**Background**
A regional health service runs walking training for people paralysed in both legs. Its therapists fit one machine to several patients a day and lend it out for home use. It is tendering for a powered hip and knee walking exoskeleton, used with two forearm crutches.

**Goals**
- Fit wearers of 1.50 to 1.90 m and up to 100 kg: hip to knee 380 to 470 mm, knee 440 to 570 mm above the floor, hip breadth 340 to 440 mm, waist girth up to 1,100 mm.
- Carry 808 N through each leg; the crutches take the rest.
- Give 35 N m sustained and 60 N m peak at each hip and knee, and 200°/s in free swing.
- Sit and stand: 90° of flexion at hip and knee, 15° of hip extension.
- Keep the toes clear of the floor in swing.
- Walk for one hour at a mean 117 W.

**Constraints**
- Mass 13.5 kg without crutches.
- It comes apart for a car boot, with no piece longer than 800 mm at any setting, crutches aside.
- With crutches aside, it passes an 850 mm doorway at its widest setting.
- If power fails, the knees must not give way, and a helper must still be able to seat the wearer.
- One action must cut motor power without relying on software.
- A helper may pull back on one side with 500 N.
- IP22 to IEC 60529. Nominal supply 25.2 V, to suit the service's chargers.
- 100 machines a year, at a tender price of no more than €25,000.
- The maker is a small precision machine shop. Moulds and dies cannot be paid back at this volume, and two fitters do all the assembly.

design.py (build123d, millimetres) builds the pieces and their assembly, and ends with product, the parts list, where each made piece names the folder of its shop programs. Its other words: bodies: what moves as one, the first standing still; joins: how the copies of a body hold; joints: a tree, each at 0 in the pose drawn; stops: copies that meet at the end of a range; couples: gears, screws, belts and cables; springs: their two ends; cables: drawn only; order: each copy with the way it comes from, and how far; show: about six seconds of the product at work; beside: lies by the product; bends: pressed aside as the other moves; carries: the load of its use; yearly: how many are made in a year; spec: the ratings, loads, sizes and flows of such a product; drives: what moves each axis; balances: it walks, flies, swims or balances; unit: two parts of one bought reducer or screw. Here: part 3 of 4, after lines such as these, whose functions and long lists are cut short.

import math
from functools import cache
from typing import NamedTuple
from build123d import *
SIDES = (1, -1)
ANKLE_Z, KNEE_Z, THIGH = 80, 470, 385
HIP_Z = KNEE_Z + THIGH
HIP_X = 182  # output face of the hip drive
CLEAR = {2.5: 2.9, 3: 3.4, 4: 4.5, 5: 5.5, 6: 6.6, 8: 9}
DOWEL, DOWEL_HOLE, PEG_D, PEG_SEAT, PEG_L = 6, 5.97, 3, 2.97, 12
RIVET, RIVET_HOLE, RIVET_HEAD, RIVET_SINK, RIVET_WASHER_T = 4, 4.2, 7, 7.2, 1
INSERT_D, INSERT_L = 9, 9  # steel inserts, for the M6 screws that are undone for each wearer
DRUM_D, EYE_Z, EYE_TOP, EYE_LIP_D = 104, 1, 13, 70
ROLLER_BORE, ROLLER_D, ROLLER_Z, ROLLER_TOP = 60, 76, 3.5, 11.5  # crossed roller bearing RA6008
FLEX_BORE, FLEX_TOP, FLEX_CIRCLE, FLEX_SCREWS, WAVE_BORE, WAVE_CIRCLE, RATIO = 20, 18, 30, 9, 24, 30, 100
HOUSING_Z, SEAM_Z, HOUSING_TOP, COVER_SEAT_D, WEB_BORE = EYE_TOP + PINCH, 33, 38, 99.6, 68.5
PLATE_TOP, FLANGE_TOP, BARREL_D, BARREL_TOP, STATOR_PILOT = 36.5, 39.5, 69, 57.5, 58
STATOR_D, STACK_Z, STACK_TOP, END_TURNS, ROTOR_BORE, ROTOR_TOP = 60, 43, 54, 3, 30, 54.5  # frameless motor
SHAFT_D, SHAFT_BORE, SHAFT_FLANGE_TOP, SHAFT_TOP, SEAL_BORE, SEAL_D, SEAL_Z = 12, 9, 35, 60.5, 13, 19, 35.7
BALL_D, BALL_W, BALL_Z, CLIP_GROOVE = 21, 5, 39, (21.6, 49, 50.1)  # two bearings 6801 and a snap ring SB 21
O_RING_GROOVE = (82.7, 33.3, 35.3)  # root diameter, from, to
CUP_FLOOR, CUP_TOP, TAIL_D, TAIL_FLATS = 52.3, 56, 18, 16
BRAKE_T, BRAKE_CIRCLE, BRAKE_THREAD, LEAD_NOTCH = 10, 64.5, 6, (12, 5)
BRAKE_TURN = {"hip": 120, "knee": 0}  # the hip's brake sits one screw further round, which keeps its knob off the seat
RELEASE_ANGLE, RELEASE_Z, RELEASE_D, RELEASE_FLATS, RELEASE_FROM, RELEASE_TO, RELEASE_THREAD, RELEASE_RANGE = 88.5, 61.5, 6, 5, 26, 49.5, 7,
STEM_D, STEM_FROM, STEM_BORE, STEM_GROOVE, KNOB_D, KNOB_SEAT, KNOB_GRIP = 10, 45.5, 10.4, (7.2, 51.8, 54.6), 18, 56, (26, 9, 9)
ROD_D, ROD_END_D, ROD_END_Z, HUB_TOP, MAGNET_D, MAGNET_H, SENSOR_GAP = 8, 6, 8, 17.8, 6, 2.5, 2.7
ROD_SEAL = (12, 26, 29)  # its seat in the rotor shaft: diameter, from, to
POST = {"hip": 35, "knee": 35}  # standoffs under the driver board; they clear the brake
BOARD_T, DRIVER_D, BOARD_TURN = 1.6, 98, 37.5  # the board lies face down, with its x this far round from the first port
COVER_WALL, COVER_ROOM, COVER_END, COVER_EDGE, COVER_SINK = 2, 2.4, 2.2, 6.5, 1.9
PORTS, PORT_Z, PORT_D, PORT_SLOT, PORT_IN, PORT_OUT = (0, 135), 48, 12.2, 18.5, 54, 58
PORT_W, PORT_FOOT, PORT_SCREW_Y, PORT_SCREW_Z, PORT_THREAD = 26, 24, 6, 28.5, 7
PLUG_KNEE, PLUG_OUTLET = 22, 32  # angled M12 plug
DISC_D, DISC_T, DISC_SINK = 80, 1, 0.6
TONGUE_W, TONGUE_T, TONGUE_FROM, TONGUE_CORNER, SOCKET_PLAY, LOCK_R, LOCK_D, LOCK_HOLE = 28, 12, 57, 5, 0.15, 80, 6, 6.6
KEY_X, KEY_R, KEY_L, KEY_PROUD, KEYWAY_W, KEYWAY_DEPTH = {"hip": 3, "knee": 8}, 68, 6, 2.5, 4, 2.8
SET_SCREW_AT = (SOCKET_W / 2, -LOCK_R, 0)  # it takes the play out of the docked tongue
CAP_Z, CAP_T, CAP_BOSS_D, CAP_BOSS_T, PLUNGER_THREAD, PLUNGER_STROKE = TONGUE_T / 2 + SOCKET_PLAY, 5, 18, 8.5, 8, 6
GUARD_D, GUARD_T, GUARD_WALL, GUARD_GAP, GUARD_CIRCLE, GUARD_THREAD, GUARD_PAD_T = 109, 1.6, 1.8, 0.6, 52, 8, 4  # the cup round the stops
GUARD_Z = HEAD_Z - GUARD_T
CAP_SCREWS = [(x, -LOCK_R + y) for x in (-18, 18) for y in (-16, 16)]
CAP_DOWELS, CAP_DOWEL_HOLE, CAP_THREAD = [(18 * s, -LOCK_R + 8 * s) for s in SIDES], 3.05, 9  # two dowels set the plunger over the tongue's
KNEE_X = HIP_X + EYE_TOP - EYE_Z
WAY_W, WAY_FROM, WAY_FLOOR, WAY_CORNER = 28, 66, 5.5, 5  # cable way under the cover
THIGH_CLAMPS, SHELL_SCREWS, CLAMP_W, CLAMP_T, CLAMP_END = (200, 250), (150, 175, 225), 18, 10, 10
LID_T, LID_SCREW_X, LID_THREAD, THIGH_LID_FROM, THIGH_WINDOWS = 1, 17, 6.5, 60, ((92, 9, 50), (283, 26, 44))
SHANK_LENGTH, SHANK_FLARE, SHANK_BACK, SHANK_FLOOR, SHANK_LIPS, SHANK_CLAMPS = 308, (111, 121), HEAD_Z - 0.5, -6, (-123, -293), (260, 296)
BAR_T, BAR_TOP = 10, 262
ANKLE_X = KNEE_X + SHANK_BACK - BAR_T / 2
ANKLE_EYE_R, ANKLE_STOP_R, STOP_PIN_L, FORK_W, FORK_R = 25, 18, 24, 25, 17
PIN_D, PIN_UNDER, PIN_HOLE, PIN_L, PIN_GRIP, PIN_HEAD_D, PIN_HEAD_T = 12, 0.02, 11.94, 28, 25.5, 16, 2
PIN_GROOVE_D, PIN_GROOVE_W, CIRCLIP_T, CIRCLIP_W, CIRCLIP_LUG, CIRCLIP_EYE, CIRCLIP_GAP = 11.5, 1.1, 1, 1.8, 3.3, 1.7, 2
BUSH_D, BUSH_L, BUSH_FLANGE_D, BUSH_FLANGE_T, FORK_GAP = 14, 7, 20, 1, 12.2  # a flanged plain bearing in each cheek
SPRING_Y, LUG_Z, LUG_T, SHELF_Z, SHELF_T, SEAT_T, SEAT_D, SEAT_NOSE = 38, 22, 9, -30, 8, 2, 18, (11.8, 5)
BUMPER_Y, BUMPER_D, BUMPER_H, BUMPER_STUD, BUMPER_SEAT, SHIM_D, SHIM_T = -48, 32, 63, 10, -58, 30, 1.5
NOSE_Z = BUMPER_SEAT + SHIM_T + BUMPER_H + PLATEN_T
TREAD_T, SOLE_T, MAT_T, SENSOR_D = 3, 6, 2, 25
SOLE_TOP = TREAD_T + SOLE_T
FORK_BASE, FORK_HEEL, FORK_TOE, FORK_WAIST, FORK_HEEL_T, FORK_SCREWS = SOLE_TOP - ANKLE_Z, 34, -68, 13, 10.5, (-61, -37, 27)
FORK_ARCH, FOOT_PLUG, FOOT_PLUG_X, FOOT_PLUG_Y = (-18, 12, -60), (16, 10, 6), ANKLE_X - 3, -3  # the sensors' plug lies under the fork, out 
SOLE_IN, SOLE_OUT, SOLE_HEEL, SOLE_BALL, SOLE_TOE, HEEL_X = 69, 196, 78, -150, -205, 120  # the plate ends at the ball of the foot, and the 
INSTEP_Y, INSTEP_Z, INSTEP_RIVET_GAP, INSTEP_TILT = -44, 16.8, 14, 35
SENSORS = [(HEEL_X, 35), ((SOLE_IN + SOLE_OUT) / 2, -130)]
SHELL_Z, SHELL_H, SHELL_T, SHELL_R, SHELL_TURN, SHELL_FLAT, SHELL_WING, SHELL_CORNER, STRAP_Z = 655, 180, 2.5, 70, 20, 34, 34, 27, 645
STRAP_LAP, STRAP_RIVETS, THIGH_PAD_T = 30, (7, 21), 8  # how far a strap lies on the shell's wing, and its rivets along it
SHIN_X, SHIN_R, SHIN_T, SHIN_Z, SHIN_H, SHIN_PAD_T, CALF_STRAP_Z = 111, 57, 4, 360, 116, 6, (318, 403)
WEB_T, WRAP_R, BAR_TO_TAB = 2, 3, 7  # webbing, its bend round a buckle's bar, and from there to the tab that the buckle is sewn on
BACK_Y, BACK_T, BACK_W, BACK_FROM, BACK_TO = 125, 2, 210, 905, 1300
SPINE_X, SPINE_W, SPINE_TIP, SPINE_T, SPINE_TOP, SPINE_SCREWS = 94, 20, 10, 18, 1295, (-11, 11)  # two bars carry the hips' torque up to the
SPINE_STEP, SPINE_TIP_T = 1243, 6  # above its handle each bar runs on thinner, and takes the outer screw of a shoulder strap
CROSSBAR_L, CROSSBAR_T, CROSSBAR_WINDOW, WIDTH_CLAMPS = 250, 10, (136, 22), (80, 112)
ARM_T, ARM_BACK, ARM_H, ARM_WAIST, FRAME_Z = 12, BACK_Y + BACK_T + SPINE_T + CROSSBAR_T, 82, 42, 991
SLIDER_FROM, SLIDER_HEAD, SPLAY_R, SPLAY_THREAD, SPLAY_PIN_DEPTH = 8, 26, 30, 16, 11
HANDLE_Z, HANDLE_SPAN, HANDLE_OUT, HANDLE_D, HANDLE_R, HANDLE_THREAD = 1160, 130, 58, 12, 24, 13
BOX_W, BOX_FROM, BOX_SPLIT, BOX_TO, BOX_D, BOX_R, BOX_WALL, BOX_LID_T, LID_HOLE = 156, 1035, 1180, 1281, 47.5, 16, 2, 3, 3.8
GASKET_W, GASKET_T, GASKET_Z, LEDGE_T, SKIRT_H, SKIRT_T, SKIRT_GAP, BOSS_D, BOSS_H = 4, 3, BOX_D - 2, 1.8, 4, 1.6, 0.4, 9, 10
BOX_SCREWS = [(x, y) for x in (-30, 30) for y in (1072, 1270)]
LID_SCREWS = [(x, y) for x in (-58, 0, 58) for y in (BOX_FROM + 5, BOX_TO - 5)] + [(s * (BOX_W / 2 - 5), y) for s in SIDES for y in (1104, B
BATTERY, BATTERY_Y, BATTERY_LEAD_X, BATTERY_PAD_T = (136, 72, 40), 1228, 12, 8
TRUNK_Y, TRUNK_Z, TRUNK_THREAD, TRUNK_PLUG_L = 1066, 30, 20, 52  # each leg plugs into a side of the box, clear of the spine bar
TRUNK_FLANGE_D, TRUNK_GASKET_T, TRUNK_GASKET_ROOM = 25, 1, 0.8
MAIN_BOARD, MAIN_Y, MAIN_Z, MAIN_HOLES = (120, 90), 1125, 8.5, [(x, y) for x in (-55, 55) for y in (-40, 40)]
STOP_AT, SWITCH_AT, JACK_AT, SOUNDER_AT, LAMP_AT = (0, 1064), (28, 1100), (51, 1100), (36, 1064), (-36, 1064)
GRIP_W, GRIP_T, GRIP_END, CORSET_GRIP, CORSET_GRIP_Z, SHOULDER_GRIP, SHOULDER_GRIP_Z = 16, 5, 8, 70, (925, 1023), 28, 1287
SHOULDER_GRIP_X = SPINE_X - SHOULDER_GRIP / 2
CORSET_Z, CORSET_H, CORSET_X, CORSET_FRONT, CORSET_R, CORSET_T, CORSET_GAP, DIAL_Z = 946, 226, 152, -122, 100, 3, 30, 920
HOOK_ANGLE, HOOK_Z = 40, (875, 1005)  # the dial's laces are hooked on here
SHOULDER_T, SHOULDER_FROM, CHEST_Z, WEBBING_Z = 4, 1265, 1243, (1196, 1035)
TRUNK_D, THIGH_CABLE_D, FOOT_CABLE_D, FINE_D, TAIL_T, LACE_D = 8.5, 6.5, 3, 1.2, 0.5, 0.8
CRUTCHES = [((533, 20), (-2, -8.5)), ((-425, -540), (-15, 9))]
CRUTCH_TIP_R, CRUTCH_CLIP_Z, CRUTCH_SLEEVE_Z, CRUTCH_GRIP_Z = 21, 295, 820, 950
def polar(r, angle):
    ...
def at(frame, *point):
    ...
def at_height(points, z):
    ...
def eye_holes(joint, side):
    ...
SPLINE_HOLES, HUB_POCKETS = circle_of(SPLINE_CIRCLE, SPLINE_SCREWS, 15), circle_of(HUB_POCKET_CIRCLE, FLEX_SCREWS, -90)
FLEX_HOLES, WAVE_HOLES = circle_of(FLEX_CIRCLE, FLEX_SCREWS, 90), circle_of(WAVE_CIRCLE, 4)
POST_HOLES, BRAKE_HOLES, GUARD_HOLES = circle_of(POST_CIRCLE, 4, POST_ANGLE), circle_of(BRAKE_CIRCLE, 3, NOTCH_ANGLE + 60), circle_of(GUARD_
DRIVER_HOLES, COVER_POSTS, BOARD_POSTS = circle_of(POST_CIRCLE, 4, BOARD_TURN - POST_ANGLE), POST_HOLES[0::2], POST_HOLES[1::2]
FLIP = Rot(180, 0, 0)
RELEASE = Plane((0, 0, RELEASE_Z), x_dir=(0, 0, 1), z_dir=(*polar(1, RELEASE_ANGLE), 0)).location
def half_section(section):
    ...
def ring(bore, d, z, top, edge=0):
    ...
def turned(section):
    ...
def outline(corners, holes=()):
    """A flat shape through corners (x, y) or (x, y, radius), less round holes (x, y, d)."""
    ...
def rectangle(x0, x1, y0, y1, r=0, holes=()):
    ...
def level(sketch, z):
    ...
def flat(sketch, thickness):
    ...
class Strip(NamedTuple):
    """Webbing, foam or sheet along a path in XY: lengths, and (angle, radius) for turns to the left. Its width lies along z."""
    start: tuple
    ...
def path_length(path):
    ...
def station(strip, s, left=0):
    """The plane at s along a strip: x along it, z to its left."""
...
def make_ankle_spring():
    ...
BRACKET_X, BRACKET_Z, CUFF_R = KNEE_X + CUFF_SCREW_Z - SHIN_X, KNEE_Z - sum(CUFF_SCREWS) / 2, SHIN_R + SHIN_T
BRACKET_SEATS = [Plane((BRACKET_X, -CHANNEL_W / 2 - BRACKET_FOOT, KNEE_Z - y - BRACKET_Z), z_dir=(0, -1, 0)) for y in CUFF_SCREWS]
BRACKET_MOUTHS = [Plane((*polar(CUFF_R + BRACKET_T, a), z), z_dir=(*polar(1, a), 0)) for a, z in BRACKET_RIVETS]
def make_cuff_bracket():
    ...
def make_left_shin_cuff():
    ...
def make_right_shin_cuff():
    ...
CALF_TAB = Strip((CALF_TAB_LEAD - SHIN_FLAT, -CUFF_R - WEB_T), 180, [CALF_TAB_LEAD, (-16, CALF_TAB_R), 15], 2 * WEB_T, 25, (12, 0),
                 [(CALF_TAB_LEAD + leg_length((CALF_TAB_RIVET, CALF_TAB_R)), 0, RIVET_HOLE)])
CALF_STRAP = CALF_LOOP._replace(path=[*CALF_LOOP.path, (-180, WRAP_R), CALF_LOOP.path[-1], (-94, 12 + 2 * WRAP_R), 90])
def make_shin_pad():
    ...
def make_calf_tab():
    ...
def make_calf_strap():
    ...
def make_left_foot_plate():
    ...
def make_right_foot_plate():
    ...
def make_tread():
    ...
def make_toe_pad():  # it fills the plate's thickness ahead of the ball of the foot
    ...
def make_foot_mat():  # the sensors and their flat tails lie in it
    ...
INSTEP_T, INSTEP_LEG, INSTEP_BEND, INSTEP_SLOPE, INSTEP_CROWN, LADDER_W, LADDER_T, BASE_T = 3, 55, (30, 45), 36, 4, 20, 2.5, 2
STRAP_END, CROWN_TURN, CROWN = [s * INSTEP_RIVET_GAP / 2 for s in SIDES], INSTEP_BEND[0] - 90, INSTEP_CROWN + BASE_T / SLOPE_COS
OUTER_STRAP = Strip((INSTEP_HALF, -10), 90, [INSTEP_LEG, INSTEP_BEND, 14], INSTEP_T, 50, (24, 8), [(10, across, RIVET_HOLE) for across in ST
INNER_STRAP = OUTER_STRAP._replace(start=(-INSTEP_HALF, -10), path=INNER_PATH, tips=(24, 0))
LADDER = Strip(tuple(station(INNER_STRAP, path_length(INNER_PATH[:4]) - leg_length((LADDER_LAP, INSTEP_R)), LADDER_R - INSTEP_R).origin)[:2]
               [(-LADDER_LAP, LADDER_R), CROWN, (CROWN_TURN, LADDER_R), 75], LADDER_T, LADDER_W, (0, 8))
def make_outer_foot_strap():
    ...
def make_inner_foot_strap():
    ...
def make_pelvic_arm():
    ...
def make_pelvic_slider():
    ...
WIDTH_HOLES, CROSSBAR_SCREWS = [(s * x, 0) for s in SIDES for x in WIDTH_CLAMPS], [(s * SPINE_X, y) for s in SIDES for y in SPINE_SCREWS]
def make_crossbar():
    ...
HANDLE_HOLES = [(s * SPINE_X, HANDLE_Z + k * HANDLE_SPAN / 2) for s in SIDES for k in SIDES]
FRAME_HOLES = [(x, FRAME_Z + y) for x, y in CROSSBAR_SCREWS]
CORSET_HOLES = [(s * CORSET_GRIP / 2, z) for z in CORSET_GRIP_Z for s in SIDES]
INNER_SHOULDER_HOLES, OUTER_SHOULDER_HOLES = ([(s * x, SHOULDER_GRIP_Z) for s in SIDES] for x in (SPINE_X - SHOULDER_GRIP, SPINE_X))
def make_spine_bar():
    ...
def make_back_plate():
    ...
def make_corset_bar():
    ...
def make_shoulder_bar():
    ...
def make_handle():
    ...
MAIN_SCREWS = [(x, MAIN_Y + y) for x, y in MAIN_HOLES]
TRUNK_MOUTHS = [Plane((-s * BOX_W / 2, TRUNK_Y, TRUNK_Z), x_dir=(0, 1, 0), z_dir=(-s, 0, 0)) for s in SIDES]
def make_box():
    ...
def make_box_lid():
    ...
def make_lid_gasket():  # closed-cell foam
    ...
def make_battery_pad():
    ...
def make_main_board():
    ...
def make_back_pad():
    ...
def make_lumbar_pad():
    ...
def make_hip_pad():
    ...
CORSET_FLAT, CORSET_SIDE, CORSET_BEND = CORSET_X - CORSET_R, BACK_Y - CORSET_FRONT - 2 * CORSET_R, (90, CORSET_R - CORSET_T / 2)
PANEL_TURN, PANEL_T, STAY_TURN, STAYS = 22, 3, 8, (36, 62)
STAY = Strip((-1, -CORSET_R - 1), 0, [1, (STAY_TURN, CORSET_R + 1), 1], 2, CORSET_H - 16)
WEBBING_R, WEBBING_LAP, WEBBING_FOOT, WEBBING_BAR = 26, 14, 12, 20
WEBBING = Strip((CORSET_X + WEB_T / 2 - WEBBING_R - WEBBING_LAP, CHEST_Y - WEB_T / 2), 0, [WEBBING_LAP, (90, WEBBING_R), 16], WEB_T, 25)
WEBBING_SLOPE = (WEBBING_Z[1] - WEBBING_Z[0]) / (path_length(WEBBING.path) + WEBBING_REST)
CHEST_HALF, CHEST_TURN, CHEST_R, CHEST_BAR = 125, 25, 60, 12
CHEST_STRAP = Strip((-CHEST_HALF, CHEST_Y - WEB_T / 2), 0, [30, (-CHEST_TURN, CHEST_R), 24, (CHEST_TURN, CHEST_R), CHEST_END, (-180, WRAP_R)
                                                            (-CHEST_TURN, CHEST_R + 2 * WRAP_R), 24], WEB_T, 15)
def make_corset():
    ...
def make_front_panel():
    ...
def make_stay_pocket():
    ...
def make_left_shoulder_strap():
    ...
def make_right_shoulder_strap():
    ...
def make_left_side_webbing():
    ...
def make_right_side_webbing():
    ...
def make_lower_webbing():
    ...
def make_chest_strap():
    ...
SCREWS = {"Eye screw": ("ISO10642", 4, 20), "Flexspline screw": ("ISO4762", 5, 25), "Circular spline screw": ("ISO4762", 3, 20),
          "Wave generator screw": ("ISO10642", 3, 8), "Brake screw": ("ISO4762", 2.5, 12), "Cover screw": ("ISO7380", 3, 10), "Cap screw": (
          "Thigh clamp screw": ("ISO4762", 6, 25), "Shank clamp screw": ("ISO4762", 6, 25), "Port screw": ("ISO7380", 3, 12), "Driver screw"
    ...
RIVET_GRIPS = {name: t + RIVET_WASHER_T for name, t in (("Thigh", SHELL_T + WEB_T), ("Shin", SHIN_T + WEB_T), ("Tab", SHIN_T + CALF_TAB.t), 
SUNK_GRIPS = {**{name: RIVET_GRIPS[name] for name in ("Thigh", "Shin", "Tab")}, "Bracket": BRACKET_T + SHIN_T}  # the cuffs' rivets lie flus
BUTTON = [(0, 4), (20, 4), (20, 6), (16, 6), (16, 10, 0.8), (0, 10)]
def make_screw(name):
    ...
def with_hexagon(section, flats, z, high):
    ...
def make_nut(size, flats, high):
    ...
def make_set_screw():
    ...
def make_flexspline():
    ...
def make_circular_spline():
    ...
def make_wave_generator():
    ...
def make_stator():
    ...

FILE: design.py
def make_brake_body():
    z = BARREL_TOP
    with BuildPart() as piece:
        revolve(half_section([(20, z), (BARREL_D, z), (BARREL_D, z + BRAKE_T, 0.5), (20, z + BRAKE_T), (20, z + 2.1), (50, z + 2.1), (50, z + 0.7), (20, z + 0.7)]), Axis.Z)
        with Locations(*at_height(BRAKE_HOLES, z + BRAKE_T)):
            CounterBoreHole(CLEAR[2.5] / 2, 2.6, 3)
        add(RELEASE * turned(ring(0, RELEASE_D + 0.06, RELEASE_FROM, RELEASE_TO)), mode=Mode.SUBTRACT)
    return piece.part


def make_release_shaft():
    with BuildPart() as piece:
        revolve(half_section(ring(0, RELEASE_D, RELEASE_FROM, STEM_FROM - 1)), Axis.Z)
        extrude(release_flats(), STEM_FROM - 1 - RELEASE_TO)
        with Locations((0, 0, RELEASE_TO)):
            Hole(3 / 2, RELEASE_THREAD)
    return piece.part


def make_brake_disc():
    with BuildPart() as piece:
        revolve(half_section(ring(0, 48, BARREL_TOP + 0.8, BARREL_TOP + 2)), Axis.Z)
        with BuildSketch(Plane.XY.offset(BARREL_TOP)):
            Circle(TAIL_D / 2 + 0.05)
            Rectangle(2 * TAIL_D, TAIL_FLATS + 0.1, mode=Mode.INTERSECT)
        extrude(amount=3, mode=Mode.SUBTRACT)
    return piece.part


def make_retaining_ring():
    with BuildPart() as piece:
        revolve(half_section(ring(18.1, CLIP_GROOVE[0], CLIP_GROOVE[1], CLIP_GROOVE[1] + 1)), Axis.Z, 320)
    return piece.part


def make_o_ring(bore, cord):
    with BuildPart() as piece:
        Torus((bore + cord) / 2, cord / 2)
    return piece.part


def make_standoff(length):
    with BuildPart() as piece:
        add(with_hexagon([(0, -6), (3, -6, 0.4), (3, 0), (0, 0)], 5.5, 0, length))
        with Locations((0, 0, length)):
            Hole(1.5, 8)
    return piece.part


def make_plunger():
    top = CAP_Z + CAP_BOSS_T
    end = top - PLUNGER_THREAD
    return with_hexagon([(0, end - PLUNGER_STROKE), (LOCK_D, end - PLUNGER_STROKE, 0.6), (LOCK_D, end), (10, end), (10, top + 7), (21, top + 11), (21, top + 16, 2), (0, top + 16)], 12, top, 4)


def make_plug():
    with BuildPart() as piece:
        revolve(half_section([(0, 11), (12, 11), (12, 3), (15, 3, 0.5), (15, 14), (14, 14), (14, PLUG_KNEE + 7, 3), (0, PLUG_KNEE + 7)]), Axis.Z)
        add(Pos(0, 0, PLUG_KNEE) * Rot(-90, 0, 0) * turned([(0, 0), (13, 0), (13, 22), (9, PLUG_OUTLET), (0, PLUG_OUTLET)]))
    return piece.part


def make_grommet(d):
    return turned([(d + 0.2, -PORT_WALL - 1.5), (15, -PORT_WALL - 1.5), (15, -PORT_WALL), (PORT_D, -PORT_WALL), (PORT_D, 0), (16, 0), (15, 2.5), (d + 3, 6), (d + 0.2, 6)])


def make_cable_tie(d):
    with BuildPart() as piece:
        revolve(half_section(ring(d, d + 2, 0, 2.5)), Axis.Z)
        extrude(rectangle(d / 2 + 0.3, d / 2 + 3.5, -2, 2), 2.5, dir=(0, 0, 1))
    return piece.part


def make_rivet(name):
    dome = [(RIVET, 0), (RIVET_HEAD, 0), (6.2, 0.8), (4, 1.8), (0, 2.4)]
    if name in SUNK_GRIPS:
        face = (RIVET_SINK - RIVET_HEAD) / 2 - SUNK_GRIPS[name]
        return turned([(0, face), (RIVET_HEAD, face), (RIVET, face + (RIVET_HEAD - RIVET) / 2), *dome])
    return turned([(d, -RIVET_GRIPS[name] - z) for d, z in dome[::-1]] + dome)


def make_adjuster(width):
    """A cam buckle. The strap comes along x, goes round the bar, and its tail comes back under the cam; z points away from the wearer."""
    half, bar = width / 2 + 0.5, 2 * WRAP_R - WEB_T
    with BuildPart() as piece:
        with BuildSketch(Plane.XZ):
            with Locations((bar / 2 - 6, WRAP_R)):
                SlotOverall(12, bar)
            add(rectangle(-10, -2, 2 * WRAP_R + WEB_T / 2 - 0.3, 9.5, 1))
            add(rectangle(BAR_TO_TAB, BAR_TO_TAB + 14, WEB_T / 2, WEB_T / 2 + BASE_T))
        extrude(amount=half, both=True)
        for s in SIDES:
            extrude(Plane.XZ.offset(s * half) * outline([(-10, -1, 1), (BAR_TO_TAB + 14, -1), (BAR_TO_TAB + 14, 4, 1), (4, 9.5, 6), (-10, 9.5, 1)]), 2.5, dir=(0, -s, 0))
    return piece.part


def make_chest_buckle():  # it parts in the middle, and each half has an adjuster
    with BuildPart() as piece:
        with Locations((-CHEST_BAR, 0)):
            add(make_adjuster(CHEST_STRAP.width))
        split(bisect_by=Plane.YZ, keep=Keep.BOTTOM)
        mirror(about=Plane.YZ)
        extrude(level(rectangle(-6, 6, -CHEST_STRAP.width / 2 - 2, CHEST_STRAP.width / 2 + 2, 2), -1), 9, dir=(0, 0, 1))
    return piece.part


def make_ratchet():
    length, width, high = 38, 28, 10
    with BuildPart() as piece:
        with BuildSketch():
            RectangleRounded(length, width, 5)
        extrude(amount=high)
        fillet(piece.edges().group_by(Axis.Z)[-1], 3)
        with Locations((length / 5, 0, high), (-length / 5, 0, high)):  # between pawl, lever and release
            Box(2.5, 0.6 * width, high, mode=Mode.SUBTRACT)
        Box(length, LADDER_W + 0.4, 2 * LADDER_T, mode=Mode.SUBTRACT)
    return piece.part


def make_toothed_strap():
    with BuildPart() as piece:
        add(strap(LADDER))
        with BuildSketch() as notches:
            for s in range(round(path_length(LADDER.path[:2])), round(path_length(LADDER.path)) - 12, 4):
                add(outline([at(station(LADDER, s, LADDER_T / 2).location, x, 0, z)[:2] for x, z in ((0, 0.5), (0, -1), (4.5, 0.5))]))
        extrude(notches.sketch, LADDER_W / 2 - 2, both=True, mode=Mode.SUBTRACT)
    return piece.part


def make_buckle_base():
    with BuildPart() as piece:
        with BuildSketch():
            Ellipse(29, 21)
        extrude(amount=BASE_T)
    return piece.part


def make_thigh_buckle():
    with BuildPart() as piece:
        with BuildSketch(Plane.XY.offset(BASE_T)):
            Ellipse(27, 17)
        with BuildSketch(Plane.XY.offset(5)):
            Ellipse(27, 17)
        with BuildSketch(Plane.XY.offset(9)):
            Ellipse(21, 13)
        loft(ruled=True)
        revolve(half_section(BUTTON), Axis.Z, mode=Mode.SUBTRACT)
    return piece.part


def make_dial():
    with BuildPart() as piece:
        revolve(half_section([(0, BASE_T), (30, BASE_T), (34, 5), (34, 12, 2), (0, 13)]), Axis.Z)
        with PolarLocations(18, 12), Locations((0, 0, 10)):
            Cylinder(2, 10, mode=Mode.SUBTRACT)
    return piece.part


def make_battery():
    with BuildPart() as piece:
        Box(*BATTERY, align=(Align.CENTER, Align.CENTER, Align.MIN))
        fillet(piece.edges().filter_by(Axis.X), 6)
    return piece.part


def make_rocker_switch():
    with BuildPart() as piece:
        for x, y, z, top in ((7.8, 4.8, -17, -11), (19, 12.7, -11, 0), (21, 15, 0, 2)):
            extrude(level(rectangle(-x / 2, x / 2, -y / 2, y / 2), z), top - z, dir=(0, 0, 1))
        extrude(Plane.XZ * outline([(-8.3, 2), (8.3, 2), (8.3, 5), (0, 3), (-8.3, 3)]), 5, both=True)
        for s in SIDES:  # barbs
            extrude(Plane.XZ * outline([(s * 9, -BOX_LID_T), (s * 10, -BOX_LID_T), (s * 9, -9)]), 2, both=True)
    return piece.part


def make_crutch_tube():
    return turned([(0, 25), (19, 25), (19, CRUTCH_CLIP_Z), (22, CRUTCH_CLIP_Z), (22, CRUTCH_GRIP_Z - 40), (0, CRUTCH_GRIP_Z - 40)])


def make_crutch_tip():
    with BuildPart() as piece:
        Sphere(CRUTCH_TIP_R)
        revolve(half_section([(0, 0), (2 * CRUTCH_TIP_R + 2, 0, 2), (38, 52, 3), (0, 52)]), Axis.Z)
        revolve(half_section(ring(0, 19, 25, 60)), Axis.Z, mode=Mode.SUBTRACT)
    return piece.part


def make_crutch_grip():  # handle and forearm cuff
    elbow = Pos(0, 0, CRUTCH_GRIP_Z) * Rot(-22, 0, 0)
    with BuildPart() as piece:
        revolve(half_section([(22, CRUTCH_SLEEVE_Z), (27, CRUTCH_SLEEVE_Z), (30, CRUTCH_GRIP_Z + 18, 6), (0, CRUTCH_GRIP_Z + 18), (0, CRUTCH_GRIP_Z - 40), (22, CRUTCH_GRIP_Z - 40)]), Axis.Z)
        add(Pos(0, 0, CRUTCH_GRIP_Z - 5) * Rot(85, 0, 0) * turned([(0, 0), (24, 0), (33, 50), (30, 105), (38, 112), (38, 122, 4), (0, 122)]))
        add(elbow * turned([(0, 0), (24, 0), (22, 200, 5), (0, 200)]))
        add(elbow * Pos(0, -50, 180) * strap(Strip((-46, -26), 90, [26, (-180, 46), 26], 4, 60, (24, 24))))
    return piece.part


# ======================================================================== places
def both(place):
    return [place(s) for s in SIDES]


def drive_frame(side, joint):
    x, z, up = (HIP_X, HIP_Z, -1) if joint == "hip" else (KNEE_X, KNEE_Z, 1)
    return Plane((side * x, 0, z), x_dir=(0, side * up, 0), z_dir=(side, 0, 0)).location


def port_angle(side, joint, rear):
    return PORTS[rear != ((side > 0) == (joint == "knee"))]


def cover_frame(side, joint):
    """The frame of housing, motor and cover: the drive's, turned so that one port faces the thigh and the other the rear."""
    return drive_frame(side, joint) * Rot(0, 0, 90 - port_angle(side, joint, False))


def port_frame(side, joint, rear):
    return cover_frame(side, joint) * Rot(0, 0, port_angle(side, joint, rear))


def port(side, joint, rear):
    """The mouth of a port; z points out of it."""
    frame = Plane(port_frame(side, joint, rear))
    return Plane(at(frame.location, PORT_OUT, 0, PORT_Z), x_dir=(-1, 0, 0), z_dir=frame.x_dir).location


def board_frame(side, joint):
    return cover_frame(side, joint) * Plane((0, 0, board_z(joint) + BOARD_T), x_dir=(*polar(1, BOARD_TURN), 0), z_dir=(0, 0, -1)).location


def webbing_bar(side):
    down = Vector(0, 1, WEBBING_SLOPE).normalized()
    x, y, _ = far_end(WEBBING).origin
    return Plane(Vector(side * x, y, WEBBING_Z[0] + WEBBING_SLOPE * path_length(WEBBING.path)) + down * WEBBING_BAR, x_dir=-down, z_dir=(side, 0, 0)).location


def from_side(x, z):
    return Plane((x, 0, z), x_dir=(0, 1, 0), z_dir=(1, 0, 0)).location


def from_behind(y):
    return Plane((0, y, 0), x_dir=(-1, 0, 0), z_dir=(0, 1, 0)).location


def on_leg(side, z, x=0):
    """Where a cuff's piece lies: the right leg takes the left one's, upside down."""
    return Pos(side * x, 0, z) * Rot(0, 0 if side > 0 else 180, 0)


def on_strip(strip, s, outside=1):
    """On a face of the strip: the left one, or for outside = -1 the right one; z points away from it."""
    return station(strip, s, outside * strip.t / 2).location * (FLIP if outside < 0 else Location())


def slider_frame(side):
    return Plane((0, ARM_BACK + BAR_T / 2, FRAME_Z), x_dir=(side, 0, 0), z_dir=(0, -side, 0)).location


def instep_frame(side):
    return Pos(side * (SOLE_IN + SOLE_OUT) / 2, INSTEP_Y, INSTEP_Z) * Rot(90 + INSTEP_TILT, 0, 0) * Rot(0, 0 if side > 0 else 180, 0)


def spread(frames, places, turn=Location()):
    return [frame * Pos(*place) * turn for frame in frames for place in places]


DRIVES = [(side, joint) for side in SIDES for joint in ("hip", "knee")]
DRUMS, COVERS = [drive_frame(*d) for d in DRIVES], [cover_frame(*d) for d in DRIVES]
BRAKES = [frame * Rot(0, 0, BRAKE_TURN[joint]) for frame, (side, joint) in zip(COVERS, DRIVES)]
HIPS, KNEES, PORT_FRAMES = DRUMS[0::2], DRUMS[1::2], [port_frame(*d, rear) for d in DRIVES for rear in (False, True)]
ANKLES, ARMS = both(lambda s: from_side(s * ANKLE_X, ANKLE_Z)), both(lambda s: from_side(s * HIP_X, HIP_Z))
ANKLE_PINS = [ANKLES[0], ANKLES[1] * Rot(0, 180, 0)]
PLATE_FRONT, BACK, BAR_FRONT = from_behind(BACK_Y), from_behind(BACK_Y + BACK_T), from_behind(ARM_BACK - CROSSBAR_T) * Pos(0, FRAME_Z)
BAR_BACK = from_behind(ARM_BACK + BAR_T) * Pos(0, FRAME_Z)
LID = BACK * Pos(0, 0, BOX_D + BOX_LID_T)
STOPS, RELEASES = [drive_frame(s, joint) * frame for s, joint in DRIVES for frame in stop_frames(joint, s)], [frame * RELEASE for frame in BRAKES]
KEY_PINS = [drive_frame(s, joint) * Pos(s * KEY_X[joint] * (1 if joint == "hip" else -1), -KEY_R, KEY_PROUD - TONGUE_T / 2 - KEY_L) for s, joint in DRIVES]
TRUNK_SOCKETS, THIGH_PORTS = [BACK * mouth.location for mouth in TRUNK_MOUTHS], [port(*d, False) for d in DRIVES]
HIP_PORTS, SOCKETS = (both(lambda s: port(s, joint, True)) for joint in ("hip", "knee"))
WIDTH_WASHERS = spread([BAR_BACK], [(-s * x, 0) for s in SIDES for x in WIDTH_CLAMPS])
SPLAY_WASHERS = spread([BAR_BACK], [(-s * HIP_X, k * SPLAY_R) for s in SIDES for k in SIDES])

SEATS = [f * Plane((SPRING_Y, y, 0), z_dir=(0, way, 0)).location for f in ANKLES for y, way in ((LUG_Z, -1), (SHELF_Z, 1))]
CRUTCH_FRAMES = [Pos(*tip, CRUTCH_TIP_R) * Rot(*lean, 0) for tip, lean in CRUTCHES]
THIGH_BUCKLES = both(lambda s: on_leg(s, STRAP_Z) * on_strip(THIGH_STRAP, path_length(THIGH_STRAP.path)))
FOOT_BUCKLES = both(lambda s: instep_frame(s) * on_strip(OUTER_STRAP, path_length(OUTER_STRAP.path), -1) * Pos(2, 0))
BRACKETS, SHANK_WASHERS = both(lambda s: on_leg(s, BRACKET_Z, SHIN_X)), spread(KNEES, [(0, -y, SHANK_FLOOR) for y in SHANK_CLAMPS])
FRAME_WASHERS, BUMPERS = spread([PLATE_FRONT], FRAME_HOLES, FLIP), [f * Plane((BUMPER_Y, BUMPER_SEAT, 0), z_dir=(0, 1, 0)).location for f in ANKLES]
LACING = Pos(CORSET_FLAT, CORSET_FRONT + CORSET_R)  # the axis of the corset's left front corner
CALVES, THIGH_WINGS = [on_leg(s, z, SHIN_X) for s in SIDES for z in CALF_STRAP_Z], [on_leg(s, STRAP_Z) * turn for s in SIDES for turn in (Location(), FLIP)]
RIVET_SEATS = {"Thigh": [wing * on_strip(THIGH_STRAP, s) for wing in THIGH_WINGS for s in STRAP_RIVETS],
               "Shin": [calf * on_strip(CALF_STRAP, hole[0], -1) for calf in CALVES for hole in CALF_STRAP.holes],
               "Tab": [calf * on_strip(CALF_TAB, CALF_TAB.holes[0][0]) for calf in CALVES],
               "Foot": [instep_frame(s) * on_strip(strip, 10, way) * Pos(0, across) for s in SIDES for strip, way in ((OUTER_STRAP, -1), (INNER_STRAP, 1)) for across in STRAP_END]}
DIAL = Pos(0, CORSET_FRONT - PANEL_T, DIAL_Z) * Rot(90, 0, 0)
WASHER_T, PORT_WALL = 1.6, PORT_OUT - PORT_IN

if __name__ == "__main__":
    screw = {name: make_screw(name) for name in SCREWS}

    washer, rivet_washer = turned(ring(6.4, 12, 0, WASHER_T)), turned(ring(4.3, 12, 0, RIVET_WASHER_T))
    insert, long_dowel = turned(ring(6, INSERT_D, -0.5 - INSERT_L, -0.5)), turned(ring(0, DOWEL, -STOP_PIN_L / 2, STOP_PIN_L / 2, 0.6))
    peg = turned(ring(0, PEG_D, -PEG_L / 2, PEG_L / 2, 0.3))

    def rivets(name):
        return copies(make_rivet(name), spread(RIVET_SEATS[name], [(0, 0, RIVET_WASHER_T)]))

    def copies(piece, places):
        return [place * piece for place in places]

    assembly = Compound(children=[
        # waist unit
        BAR_FRONT * make_crossbar(),  # Crossbar-1
        *copies(insert, spread([BAR_FRONT], [(-x, y, CROSSBAR_T) for x, y in WIDTH_HOLES])),  # Width insert
        PLATE_FRONT * make_back_plate(),  # Back plate-1
        *copies(make_spine_bar(), spread([BACK], both(lambda s: (s * SPINE_X, 0)))),  # Spine bar
        *copies(washer, FRAME_WASHERS),  # Frame washer
        *copies(screw["Frame screw, thread lock"], spread(FRAME_WASHERS, [(0, 0, WASHER_T)])),  # Frame screw, thread lock
        *copies(make_pelvic_slider(), both(slider_frame)),  # Pelvic slider
        *copies(make_pelvic_arm(), ARMS),  # Pelvic arm
        *copies(turned(ring(0, DOWEL, 0, 20, 0.6)), spread([BAR_BACK], both(lambda s: (-s * HIP_X, 0, -20)))),  # Splay pin
        *copies(washer, WIDTH_WASHERS),  # Width washer
        *copies(turned(ring(8.4, 16, 0, WASHER_T)), SPLAY_WASHERS),  # Splay washer
        *copies(screw["Width screw"], spread(WIDTH_WASHERS, [(0, 0, WASHER_T)])),  # Width screw
        *copies(screw["Splay screw"], spread(SPLAY_WASHERS, [(0, 0, WASHER_T)])),  # Splay screw
        *copies(make_hip_pad(), both(lambda s: from_side(s * (HIP_X - ARM_T / 2 - 5) - 5, HIP_Z))),  # Hip pad
        *copies(make_handle(), spread([BACK], both(lambda s: (s * SPINE_X, HANDLE_Z, SPINE_T)))),  # Handle
        *copies(screw["Handle screw"], spread([PLATE_FRONT], HANDLE_HOLES, FLIP)),  # Handle screw
        BACK * make_box(),  # Box-1
        *copies(turned(ring(4, 5, -8, 0)), spread([BACK], at_height(BOX_SCREWS, MAIN_Z))),  # Box insert
        *copies(screw["Box screw"], spread([PLATE_FRONT], BOX_SCREWS, FLIP)),  # Box screw
        *copies(turned(ring(3, 4, -6, 0)), spread([BACK], at_height(MAIN_SCREWS, MAIN_Z) + at_height(LID_SCREWS, BOX_D))),  # Insert
        BACK * Pos(0, MAIN_Y, MAIN_Z) * make_main_board(),  # Main board-1
        *copies(screw["Board screw"], spread([BACK], at_height(MAIN_SCREWS, MAIN_Z + BOARD_T))),  # Board screw
        *copies(turned([(0, -9), (TRUNK_THREAD, -9), (TRUNK_THREAD, TRUNK_GASKET_ROOM), (TRUNK_FLANGE_D, TRUNK_GASKET_ROOM), (TRUNK_FLANGE_D, 2.5),
                        (18, 2.5), (18, 11), (0, 11)]), TRUNK_SOCKETS),  # Trunk socket
        *copies(turned(ring(TRUNK_THREAD, TRUNK_FLANGE_D, 0, TRUNK_GASKET_T)), TRUNK_SOCKETS),  # Trunk gasket
        *copies(turned([(0, 11), (18, 11), (18, 3), (22, 3, 0.5), (22, 18, 0.5), (19, 18), (19, 36), (12, TRUNK_PLUG_L), (0, TRUNK_PLUG_L)]), TRUNK_SOCKETS),  # Trunk plug
        *copies(make_nut(TRUNK_THREAD, 24, 3), spread(TRUNK_SOCKETS, [(0, 0, -BOX_WALL - 3)])),  # Trunk socket nut
        BACK * Pos(0, BATTERY_Y, BOX_WALL) * make_battery(),  # Battery-1
        BACK * Pos(0, BATTERY_Y, BOX_D - BATTERY_PAD_T) * make_battery_pad(),  # Battery pad-1
        BACK * Pos(0, 0, GASKET_Z) * make_lid_gasket(),  # Lid gasket-1
        BACK * make_box_lid(),  # Box lid-1
        *copies(screw["Lid screw"], spread([LID], LID_SCREWS)),  # Lid screw
        LID * Pos(*STOP_AT) * turned([(0, -22), (15, -22), (15, -12), (16, -12), (16, 0), (22, 0), (22, 5), (13, 5), (13, 11), (32, 13), (32, 18), (22, 22), (0, 23)]),  # Emergency stop button-1
        LID * Pos(*STOP_AT, -BOX_LID_T - 3) * make_nut(16, 19, 3),  # Button nut-1
        LID * Pos(*SWITCH_AT) * make_rocker_switch(),  # Power switch-1
        LID * Pos(*JACK_AT) * turned([(0, -13), (6.5, -13), (6.5, -8), (8, -8), (8, 0), (10, 0), (10, 2), (5.8, 2), (5.8, -7), (0, -7)]),  # Charging socket-1
        LID * Pos(*JACK_AT, -BOX_LID_T - 4) * make_nut(8, 13, 4),  # Charging socket nut-1
        LID * Pos(*SOUNDER_AT) * turned([(0, -20), (15, -20), (15, -12), (16, -12), (16, 0), (20, 0), (20, 4, 1), (4, 4), (4, 2), (0, 2)]),  # Sounder-1
        LID * Pos(*SOUNDER_AT, -BOX_LID_T - 3) * make_nut(16, 19, 3),  # Sounder nut-1
        LID * Pos(*LAMP_AT) * turned([(0, -16), (6.5, -16), (6.5, -10), (8, -10), (8, 0), (10, 0), (10, 2, 0.5), (5, 2), (5, 4.5, 1.5), (0, 4.5)]),  # Status lamp-1
        LID * Pos(*LAMP_AT, -BOX_LID_T - 4) * make_nut(8, 13, 4),  # Status lamp nut-1
        # corset and harness
        Pos(0, 0, CORSET_Z) * make_corset(),  # Corset-1
        *copies(make_corset_bar(), spread([PLATE_FRONT], [(0, z, -CORSET_T - GRIP_T) for z in CORSET_GRIP_Z])),  # Corset bar
        *copies(screw["Corset screw"], spread([BACK], CORSET_HOLES)),  # Corset screw
        Pos(0, 0, CORSET_Z) * make_front_panel(),  # Front panel-1
        *copies(make_stay_pocket(), [on_leg(s, CORSET_Z) * Pos(CORSET_FLAT, CORSET_FRONT + CORSET_R) * Rot(0, 0, a) for s in SIDES for a in STAYS]),  # Stay pocket
        DIAL * turned(ring(0, 46, 0, BASE_T)),  # Dial base-1
        DIAL * make_dial(),  # Lacing dial-1
        *copies(turned([(0, 0), (13, 0), (13, 1), (6, 1), (6, 3), (10, 3), (10, 4.5, 0.8), (0, 4.5)]), [LACING * Rot(0, 0, HOOK_ANGLE) * Pos(0, -CORSET_R - STAY.t, z) * Rot(90, 0, 0) for z in HOOK_Z]),  # Lace hook
        from_behind(BACK_Y - CORSET_T - 10) * make_lumbar_pad(),  # Lumbar pad-1
        from_behind(BACK_Y - 10) * make_back_pad(),  # Back pad-1
        from_side(0, 0) * make_left_shoulder_strap(),  # Left shoulder strap-1
        from_side(0, 0) * make_right_shoulder_strap(),  # Right shoulder strap-1
        *copies(make_shoulder_bar(), spread([PLATE_FRONT], both(lambda s: (s * SHOULDER_GRIP_X, SHOULDER_GRIP_Z, -SHOULDER_T - GRIP_T)))),  # Shoulder bar
        *copies(screw["Shoulder screw"], spread([BACK], INNER_SHOULDER_HOLES)),  # Shoulder screw
        *copies(screw["Spine tip screw"], spread([BACK], at_height(OUTER_SHOULDER_HOLES, SPINE_TIP_T))),  # Spine tip screw
        on_leg(1, WEBBING_Z[0]) * make_left_side_webbing(),  # Left side webbing-1
        on_leg(-1, WEBBING_Z[0]) * make_right_side_webbing(),  # Right side webbing-1
        *copies(make_adjuster(WEBBING.width), both(webbing_bar)),  # Webbing buckle
        *copies(make_lower_webbing(), both(lambda s: webbing_bar(s) * Rot(90, 0, 0))),  # Lower webbing
        *copies(make_chest_strap(), both(lambda s: on_leg(-s, CHEST_Z))),  # Chest strap
        Pos(0, station(CHEST_STRAP, path_length(CHEST_STRAP.path[:5])).origin.Y, CHEST_Z) * Rot(90, 0, 0) * make_chest_buckle(),  # Chest buckle-1
        # drives
        *copies(turned(ring(68.4, ROLLER_D, ROLLER_Z, ROLLER_TOP, 0.3)), DRUMS),  # Output bearing outer ring
        *copies(turned(ring(ROLLER_BORE, 67.6, ROLLER_Z, ROLLER_TOP, 0.3)), DRUMS),  # Output bearing inner ring
        *copies(make_output_hub(), DRUMS),  # Output hub
        *copies(make_gear_housing(), COVERS),  # Gear housing
        *copies(screw["Eye screw"], [drive_frame(s, joint) * Pos(*p, EYE_Z + 0.07) * FLIP for s, joint in DRIVES for p in eye_holes(joint, s)]),  # Eye screw
        *copies(make_flexspline(), DRUMS),  # Flexspline
        *copies(screw["Flexspline screw"], spread(DRUMS, at_height(FLEX_HOLES, FLEX_TOP))),  # Flexspline screw
        *copies(make_circular_spline(), COVERS),  # Circular spline
        *copies(make_wave_generator(), DRUMS),  # Wave generator
        *copies(screw["Wave generator screw"], spread(DRUMS, at_height(WAVE_HOLES, SHAFT_FLANGE_TOP - 0.04))),  # Wave generator screw
        *copies(make_rotor_shaft(), DRUMS),  # Rotor shaft
        *copies(turned([(ROD_D, 1), (9.5, 0), (ROD_SEAL[0], 0), (ROD_SEAL[0], 3, 0.3), (9.5, 3), (ROD_D, 2)]), spread(DRUMS, [(0, 0, ROD_SEAL[1])])),  # Rod seal
        *copies(make_motor_plate(), COVERS),  # Motor plate
        *copies(make_o_ring(82, 1.5), spread(DRUMS, [(0, 0, sum(O_RING_GROOVE[1:]) / 2)])),  # Housing seal
        *copies(turned([(SEAL_BORE, SEAL_Z + 1), (14.5, SEAL_Z), (SEAL_D, SEAL_Z, 0.3), (SEAL_D, SEAL_Z + 3, 0.3), (14.5, SEAL_Z + 3), (SEAL_BORE, SEAL_Z + 2)]), DRUMS),  # Shaft seal
        *copies(turned(ring(15.3, BALL_D, 0, BALL_W, 0.3)), spread(DRUMS, [(0, 0, BALL_Z), (0, 0, BALL_Z + BALL_W)])),  # Rotor bearing outer ring
        *copies(turned(ring(SHAFT_D, 14.9, 0, BALL_W, 0.2)), spread(DRUMS, [(0, 0, BALL_Z), (0, 0, BALL_Z + BALL_W)])),  # Rotor bearing inner ring
        *copies(make_retaining_ring(), DRUMS),  # Retaining ring
        *copies(make_bearing_spacer(), DRUMS),  # Bearing spacer
        *copies(make_rotor_cup(), DRUMS),  # Rotor cup
        *copies(turned(ring(ROTOR_BORE, 38.4, STACK_Z - 0.5, ROTOR_TOP, 0.3)), DRUMS),  # Motor rotor
        *copies(make_stator(), DRUMS),  # Motor stator
        *copies(make_stator_housing(), COVERS),  # Stator housing
        *copies(screw["Circular spline screw"], spread(COVERS, at_height(SPLINE_HOLES, FLANGE_TOP))),  # Circular spline screw
        *copies(make_brake_body(), BRAKES),  # Brake body
        *copies(make_brake_disc(), DRUMS),  # Brake disc
        *copies(make_release_shaft(), RELEASES),  # Brake release shaft
        *copies(make_release_knob(), RELEASES),  # Release knob
        *copies(make_o_ring(7, 2), spread(RELEASES, [(0, 0, sum(STEM_GROOVE[1:]) / 2)])),  # Knob seal
        *copies(screw["Knob screw"], spread(RELEASES, [(0, 0, KNOB_SEAT + 1)])),  # Knob screw
        *copies(screw["Brake screw"], spread(COVERS, at_height(BRAKE_HOLES, BARREL_TOP + BRAKE_T - 3))),  # Brake screw
        *copies(make_hip_encoder_rod(), HIPS),  # Hip encoder rod
        *copies(make_knee_encoder_rod(), KNEES),  # Knee encoder rod
        *copies(turned(ring(0, MAGNET_D, 0, MAGNET_H, 0.15)), [drive_frame(*d) * Pos(0, 0, board_z(d[1]) - SENSOR_GAP - MAGNET_H) for d in DRIVES]),  # Encoder magnet
        *copies(make_standoff(POST["hip"]), spread(COVERS[0::2], at_height(POST_HOLES, HOUSING_TOP))),  # Hip standoff
        *copies(make_standoff(POST["knee"]), spread(COVERS[1::2], at_height(POST_HOLES, HOUSING_TOP))),  # Knee standoff
        *copies(make_driver_board(), [board_frame(*d) for d in DRIVES]),  # Driver board
        *copies(screw["Driver screw"], [cover_frame(*d) * Pos(*p, board_z(d[1]) + BOARD_T) for d in DRIVES for p in BOARD_POSTS]),  # Driver screw
        *copies(make_hip_cover(), COVERS[0::2]),  # Hip cover
        *copies(make_knee_cover(), COVERS[1::2]),  # Knee cover
        *copies(make_knee_disc(), spread(KNEES, [(0, 0, cover_top("knee") - DISC_SINK)])),  # Knee disc
        *copies(screw["Cover screw"], [cover_frame(*d) * Pos(*p, cover_top(d[1]) - COVER_SINK) for d in DRIVES for p in COVER_POSTS]),  # Cover screw
        *copies(make_port_bracket(), PORT_FRAMES),  # Port bracket
        *copies(make_port_seal(), spread(PORT_FRAMES, [(0, 0, PORT_SEAL_Z)])),  # Port seal
        *copies(screw["Port screw"], spread(PORT_FRAMES, both(lambda s: (PORT_OUT, s * PORT_SCREW_Y, PORT_SCREW_Z)), Rot(0, 90, 0))),  # Port screw
        *copies(make_grommet(THIGH_CABLE_D), THIGH_PORTS),  # Grommet
        *copies(make_cable_tie(THIGH_CABLE_D), spread(THIGH_PORTS, [(0, 0, -PORT_WALL - 4)])),  # Thigh cable tie
        *copies(make_grommet(TRUNK_D), HIP_PORTS),  # Trunk grommet
        *copies(make_cable_tie(TRUNK_D), spread(HIP_PORTS, [(0, 0, -PORT_WALL - 4)])),  # Trunk cable tie
        *copies(turned([(0, -PORT_WALL - 4), (12, -PORT_WALL - 4), (12, 0), (16, 0), (16, 2.5), (12, 2.5), (12, 11), (0, 11)]), SOCKETS),  # Knee socket
        *copies(make_nut(12, 15, 3), spread(SOCKETS, [(0, 0, -PORT_WALL - 3)])),  # Socket nut
        *copies(make_plug(), SOCKETS),  # Knee plug
        *copies(peg, [drive_frame(s, joint) * Pos(*p) for s, joint in DRIVES for p in buffer_pins(joint, s)]),  # Buffer pin
        *copies(make_stop_buffer(), STOPS),  # Stop buffer
        # couplings
        *copies(make_coupling_head(), DRUMS),  # Coupling head
        *copies(turned(ring(0, PEG_D, 0, KEY_L, 0.3)), KEY_PINS),  # Key pin
        *copies(make_set_screw(), spread(DRUMS, [SET_SCREW_AT], Rot(0, 90, 0))),  # Tongue screw
        *copies(make_joint_guard(), DRUMS),  # Joint guard
        *copies(make_guard_pad(), spread(DRUMS, [(0, 0, GUARD_Z - GUARD_PAD_T)])),  # Guard pad
        *copies(screw["Guard screw"], spread(DRUMS, at_height(GUARD_HOLES, GUARD_Z), FLIP)),  # Guard screw
        *copies(make_coupling_cap(), DRUMS),  # Coupling cap
        *copies(peg, spread(DRUMS, at_height(CAP_DOWELS, CAP_Z + CAP_T - 1 - PEG_L / 2))),  # Cap dowel
        *copies(screw["Cap screw"], spread(DRUMS, at_height(CAP_SCREWS, CAP_Z + CAP_T))),  # Cap screw
        *copies(make_plunger(), spread(DRUMS, [(0, -LOCK_R)])),  # Locking plunger
        # thighs
        HIPS[0] * make_left_upper_thigh_link(),  # Left upper thigh link-1
        HIPS[1] * make_right_upper_thigh_link(),  # Right upper thigh link-1
        KNEES[0] * make_left_lower_thigh_link(),  # Left lower thigh link-1
        KNEES[1] * make_right_lower_thigh_link(),  # Right lower thigh link-1
        *copies(make_thigh_clamp_plate(), spread(KNEES, [(0, 0, CLAMP_X - KNEE_X)])),  # Thigh clamp plate
        *copies(insert, spread(KNEES, [(0, y, CLAMP_X + CLAMP_T - KNEE_X) for y in THIGH_CLAMPS])),  # Thigh insert
        *copies(screw["Thigh clamp screw"], spread(KNEES, [(0, y, WAY_FLOOR) for y in THIGH_CLAMPS])),  # Thigh clamp screw
        *copies(make_thigh_cover(), spread(KNEES, [(0, 0, EYE_TOP)])),  # Thigh cover
        *copies(screw["Link cover screw"], spread(KNEES, at_height(THIGH_LID_HOLES, EYE_TOP + LID_T) + at_height(SHANK_LID_HOLES, TONGUE_T / 2 + LID_T))),  # Link cover screw
        *copies(make_thigh_shell(), both(lambda s: Pos(0, 0, SHELL_Z) * Rot(0, 0, 0 if s > 0 else 180))),  # Thigh shell
        *copies(screw["Shell screw"], spread(KNEES, [(0, y, CLAMP_X - SHELL_T - KNEE_X) for y in SHELL_SCREWS], FLIP)),  # Shell screw
        *copies(make_thigh_pad(), both(lambda s: Pos(0, 0, SHELL_Z) * Rot(0, 0, 0 if s > 0 else 180))),  # Thigh pad
        *copies(make_thigh_strap(), both(lambda s: on_leg(s, STRAP_Z))),  # Thigh strap
        *copies(make_thigh_band(), both(lambda s: on_leg(s, STRAP_Z))),  # Thigh band
        *copies(make_band_tab(), THIGH_WINGS[1::2]),  # Band tab
        *copies(make_adjuster(BAND_W), [wing * buckle_on(BAND_TAB) for wing in THIGH_WINGS[1::2]]),  # Band adjuster
        *copies(make_band_pad(), both(lambda s: on_leg(s, STRAP_Z))),  # Band pad
        *copies(make_adjuster_pad(), both(lambda s: on_leg(s, STRAP_Z))),  # Adjuster pad
        *copies(rivet_washer, RIVET_SEATS["Thigh"]),  # Thigh rivet washer
        *rivets("Thigh"),  # Thigh rivet
        *copies(make_buckle_base(), THIGH_BUCKLES),  # Buckle base
        *copies(make_thigh_buckle(), THIGH_BUCKLES),  # Thigh buckle
        *copies(turned(BUTTON), THIGH_BUCKLES),  # Buckle button
        # shanks
        KNEES[0] * make_left_shank_link(),  # Left shank link-1
        KNEES[1] * make_right_shank_link(),  # Right shank link-1
        *copies(make_shank_cover(), spread(KNEES, [(0, 0, TONGUE_T / 2)])),  # Shank cover
        *copies(make_shank_clamp_plate(), spread(KNEES, [(0, 0, SHANK_BACK - BAR_T - CLAMP_T)], Rot(0, 0, 180))),  # Shank clamp plate
        *copies(insert, spread(KNEES, [(0, -y, SHANK_BACK - BAR_T) for y in SHANK_CLAMPS])),  # Shank insert
        *copies(washer, SHANK_WASHERS),  # Shank washer
        *copies(screw["Shank clamp screw"], spread(SHANK_WASHERS, [(0, 0, WASHER_T)])),  # Shank clamp screw
        on_leg(1, SHIN_Z, SHIN_X) * make_left_shin_cuff(),  # Left shin cuff-1
        on_leg(-1, SHIN_Z, SHIN_X) * make_right_shin_cuff(),  # Right shin cuff-1
        *copies(make_cuff_bracket(), BRACKETS),  # Cuff bracket
        *copies(make_rivet("Bracket"), [frame * mouth.location for frame in BRACKETS for mouth in BRACKET_MOUTHS]),  # Bracket rivet
        *copies(screw["Cuff screw"], [frame * seat.location for frame in BRACKETS for seat in BRACKET_SEATS]),  # Cuff screw
        *copies(make_shin_pad(), both(lambda s: on_leg(s, SHIN_Z, SHIN_X))),  # Shin pad
        *copies(make_calf_strap(), CALVES),  # Calf strap
        *copies(make_calf_tab(), CALVES),  # Calf tab
        *copies(make_adjuster(CALF_STRAP.width), [calf * buckle_on(CALF_TAB) for calf in CALVES]),  # Calf buckle
        *copies(rivet_washer, RIVET_SEATS["Shin"]),  # Shin rivet washer
        *rivets("Shin"),  # Shin rivet
        *copies(rivet_washer, RIVET_SEATS["Tab"]),  # Tab rivet washer
        *rivets("Tab"),  # Tab rivet
        # ankles and feet
        *copies(make_ankle_bar(), ANKLES),  # Ankle bar
        *copies(turned([(PIN_D + 0.04, -BUSH_FLANGE_T, 0.2), (BUSH_FLANGE_D, -BUSH_FLANGE_T), (BUSH_FLANGE_D, 0), (BUSH_D + 0.04, 0), (BUSH_D + 0.04, BUSH_L - BUSH_FLANGE_T, 0.4),
                        (PIN_D + 0.04, BUSH_L - BUSH_FLANGE_T)]), [f * turn * Pos(0, 0, FORK_GAP / 2) for f in ANKLES for turn in (Location(), FLIP)]),  # Ankle bush
        *copies(make_ankle_fork(), ANKLES),  # Ankle fork
        *copies(make_ankle_pin(), ANKLE_PINS),  # Ankle pin
        *copies(make_ankle_circlip(), spread(ANKLE_PINS, [(0, 0, (PIN_GRIP + PIN_GROOVE_W) / 2)])),  # Ankle circlip
        *copies(long_dowel, spread(ANKLES, [(0, -ANKLE_STOP_R)])),  # Ankle stop pin
        *copies(turned(ring(6.4, SHIM_D, 0, SHIM_T)), BUMPERS),  # Bumper shim
        *copies(turned([(0, -BUMPER_STUD), (6, -BUMPER_STUD, 0.7), (6, 0), (BUMPER_D, 0), (BUMPER_D, BUMPER_H, 0.5), (0, BUMPER_H)]), spread(BUMPERS, [(0, 0, SHIM_T)])),  # Ankle bumper
        *copies(make_bumper_platen(), spread(BUMPERS, [(0, 0, NOSE_Z - BUMPER_SEAT)])),  # Bumper platen
        *copies(make_spring_seat(), SEATS),  # Spring seat
        *copies(screw["Seat screw"], spread(SEATS, [(0, 0, SEAT_NOSE[1])])),  # Seat screw
        *copies(make_ankle_spring(), spread(SEATS[1::2], [(0, 0, SEAT_T)])),  # Ankle spring
        Pos(0, 0, TREAD_T) * make_left_foot_plate(),  # Left foot plate-1
        Pos(0, 0, TREAD_T) * make_right_foot_plate(),  # Right foot plate-1

        *copies(make_tread(), both(lambda s: on_leg(s, 0 if s > 0 else TREAD_T))),  # Tread
        *copies(make_toe_pad(), both(lambda s: on_leg(s, TREAD_T if s > 0 else SOLE_TOP))),  # Toe pad
        *copies(screw["Fork screw, thread lock"], [Pos(s * ANKLE_X, y, TREAD_T + 0.08) * FLIP for s in SIDES for y in FORK_SCREWS]),  # Fork screw, thread lock
        *copies(turned([(0, 0), (SENSOR_D, 0), (SENSOR_D, 0.6), (18, 0.6), (18, MAT_T + 0.2), (0, MAT_T + 0.2)]), [Pos(s * x, y, SOLE_TOP) for s in SIDES for x, y in SENSORS]),  # Foot force sensor
        *copies(make_foot_mat(), both(lambda s: on_leg(s, SOLE_TOP if s > 0 else SOLE_TOP + MAT_T))),  # Foot mat
        *copies(flat(rectangle(-FOOT_PLUG[0] / 2, FOOT_PLUG[0] / 2, -FOOT_PLUG[1] / 2, FOOT_PLUG[1] / 2, 1), FOOT_PLUG[2]), both(lambda s: Pos(s * FOOT_PLUG_X, FOOT_PLUG_Y, SOLE_TOP))),  # Sensor plug
        *copies(make_outer_foot_strap(), both(instep_frame)),  # Outer foot strap
        *copies(make_inner_foot_strap(), both(instep_frame)),  # Inner foot strap
        *copies(rivet_washer, RIVET_SEATS["Foot"]),  # Foot rivet washer
        *rivets("Foot"),  # Foot rivet
        *copies(flat(rectangle(-19, 19, -18, 18, 5), BASE_T), FOOT_BUCKLES),  # Ratchet base
        *copies(make_ratchet(), spread(FOOT_BUCKLES, [(0, 0, BASE_T)])),  # Foot buckle
        *copies(make_toothed_strap(), both(instep_frame)),  # Toothed strap
        # crutches
        *copies(make_crutch_tube(), CRUTCH_FRAMES),  # Crutch tube
        *copies(make_crutch_tip(), CRUTCH_FRAMES),  # Crutch tip
        *copies(turned(ring(22, 28, CRUTCH_CLIP_Z, CRUTCH_CLIP_Z + 26, 1)), CRUTCH_FRAMES),  # Crutch collar
        *copies(make_crutch_grip(), CRUTCH_FRAMES),  # Crutch grip
    ])


# ======================================================================== what the pieces are
def made(material, finish, *names, **more):
    return {name: {"folder": name.lower().replace(" ", "_"), "material": material, "finish": finish, **more} for name in names}


def bought(what, finish, material, grams, **more):
    return {"bought": what, "finish": finish, "material": material, "grams": grams, **more}


def thread(male, d, pitch, z0, z1, x=0, y=0):
    return {"male": male, "d": d, "pitch": pitch, "from": [x, y, z0], "to": [x, y, z1]}


BLACK, BLUE = "#181818 anodised", "#2f55b0"
REDUCER = "strain wave reducer, flat component set size 25, ratio 100"
MOTOR = "frameless brushless motor 60 x 11, 24 V 200 W 0.55 N m, with Hall sensors and thermistor"
ROLLER = "crossed roller bearing RA6008UU, 60 x 76 x 8"
BRAKE = "spring-applied brake 24 V 6 W, 0.6 N m, with latching hand release"
CRUTCH, BUCKLE, RATCHET = "forearm crutch", "magnetic strap buckle", "ratchet strap buckle with toothed strap 20 mm"
TRUNK_POLES = "4 poles of 20 A and 4 for signals"
PIECES = {
    **made("aluminium 7075-T6", BLACK, "Left upper thigh link", "Right upper thigh link", "Left lower thigh link", "Right lower thigh link", "Left shank link", "Right shank link",
           "Left foot plate", "Right foot plate", "Bumper platen", "Ankle bar", "Ankle fork", "Coupling head", "Coupling cap",
           "Thigh clamp plate", "Shank clamp plate", "Crossbar", "Pelvic slider", "Pelvic arm", "Back plate", "Spine bar", "Cuff bracket", "Corset bar", "Shoulder bar"),
    **made("aluminium 7075-T6", "aluminium", "Output hub"),
    **made("aluminium 6061-T6", BLACK, "Gear housing"),
    **made("aluminium 6061-T4", BLACK, "Handle"),
    **made("aluminium 6061-T6", "aluminium", "Motor plate", "Stator housing"),
    **made("aluminium 5052-H32", "aluminium", "Thigh cover", "Shank cover", "Knee disc"),
    **made("stainless steel 303", "stainless steel", "Rotor shaft", "Rotor cup", "Bearing spacer", "Hip encoder rod", "Knee encoder rod"),
    **made("TPU", "black rubber", "Stop buffer"),
    **made("spring steel", "blackened steel", "Ankle spring"),
    **made("acetal (POM)", "black plastic", "Spring seat"),
    **made("PA12", "#181818 plastic", "Hip cover", "Knee cover", "Port bracket", "Joint guard", "Box", "Box lid", "Release knob"),
    **made("ABS", "#262826 plastic", "Left shin cuff", "Right shin cuff"),
    **made("aluminium 7075-T6", BLUE + " anodised", "Thigh shell"),
    **made("fabric", BLUE + " fabric", "Thigh strap", "Thigh band", "Band tab", "Calf strap", "Calf tab"),
    **made("fabric", "#141414 fabric", "Corset", "Front panel", "Stay pocket", "Left shoulder strap", "Right shoulder strap", "Left side webbing", "Right side webbing",
           "Lower webbing", "Chest strap", "Outer foot strap", "Inner foot strap"),
    **made("foam", "#1c1c1c foam", "Thigh pad", "Guard pad", "Band pad", "Shin pad", "Hip pad", "Back pad", "Lumbar pad", "Battery pad", "Foot mat",
           "Toe pad", "Adjuster pad", "Lid gasket", "Port seal"),
    **made("rubber", "black rubber", "Tread"),
    **made("FR4", "green plastic", "Driver board", "Main board"),
    **{name: {"bought": f"{kind} M{size}x{length}"} for name, (kind, size, length) in SCREWS.items()},
    **{name: bought(f"hardened dowel pin ISO 8734, {size}", "steel", "bearing steel 100Cr6", grams) for name, size, grams in
       (("Splay pin", "6 m6 x 20", 4.4), ("Ankle stop pin", "6 m6 x 24", 5.3), ("Key pin", "3 m6 x 6", 0.3),
        ("Cap dowel", "3 m6 x 12", 0.7), ("Buffer pin", "3 m6 x 12", 0.7))},
    **{f"{name} rivet": bought(f"solid rivet 4 mm, upset flush into a countersink, grip {grip:g}", "aluminium", "aluminium", round(0.2 + 0.034 * grip, 1), set=True) for name, grip in SUNK_GRIPS.items()},
    "Foot rivet": {"bought": f"RIVET 4x{RIVET_GRIPS['Foot']:g}", "finish": "aluminium"},
    **{f"{name} rivet washer": bought("large washer ISO 7093, 4.3 x 12 x 1", "blackened steel", "stainless steel 304", 0.8) for name in RIVET_GRIPS},
    **{f"{name} insert": bought("solid threaded insert M6, M9 x 1 outside, 9 long", "stainless steel", "stainless steel 303", 2.3,
                                threads=[thread(True, INSERT_D, 1, -0.5, -0.5 - INSERT_L), thread(False, 6, 1, -0.5, -0.5 - INSERT_L)]) for name in ("Width", "Thigh", "Shank")},
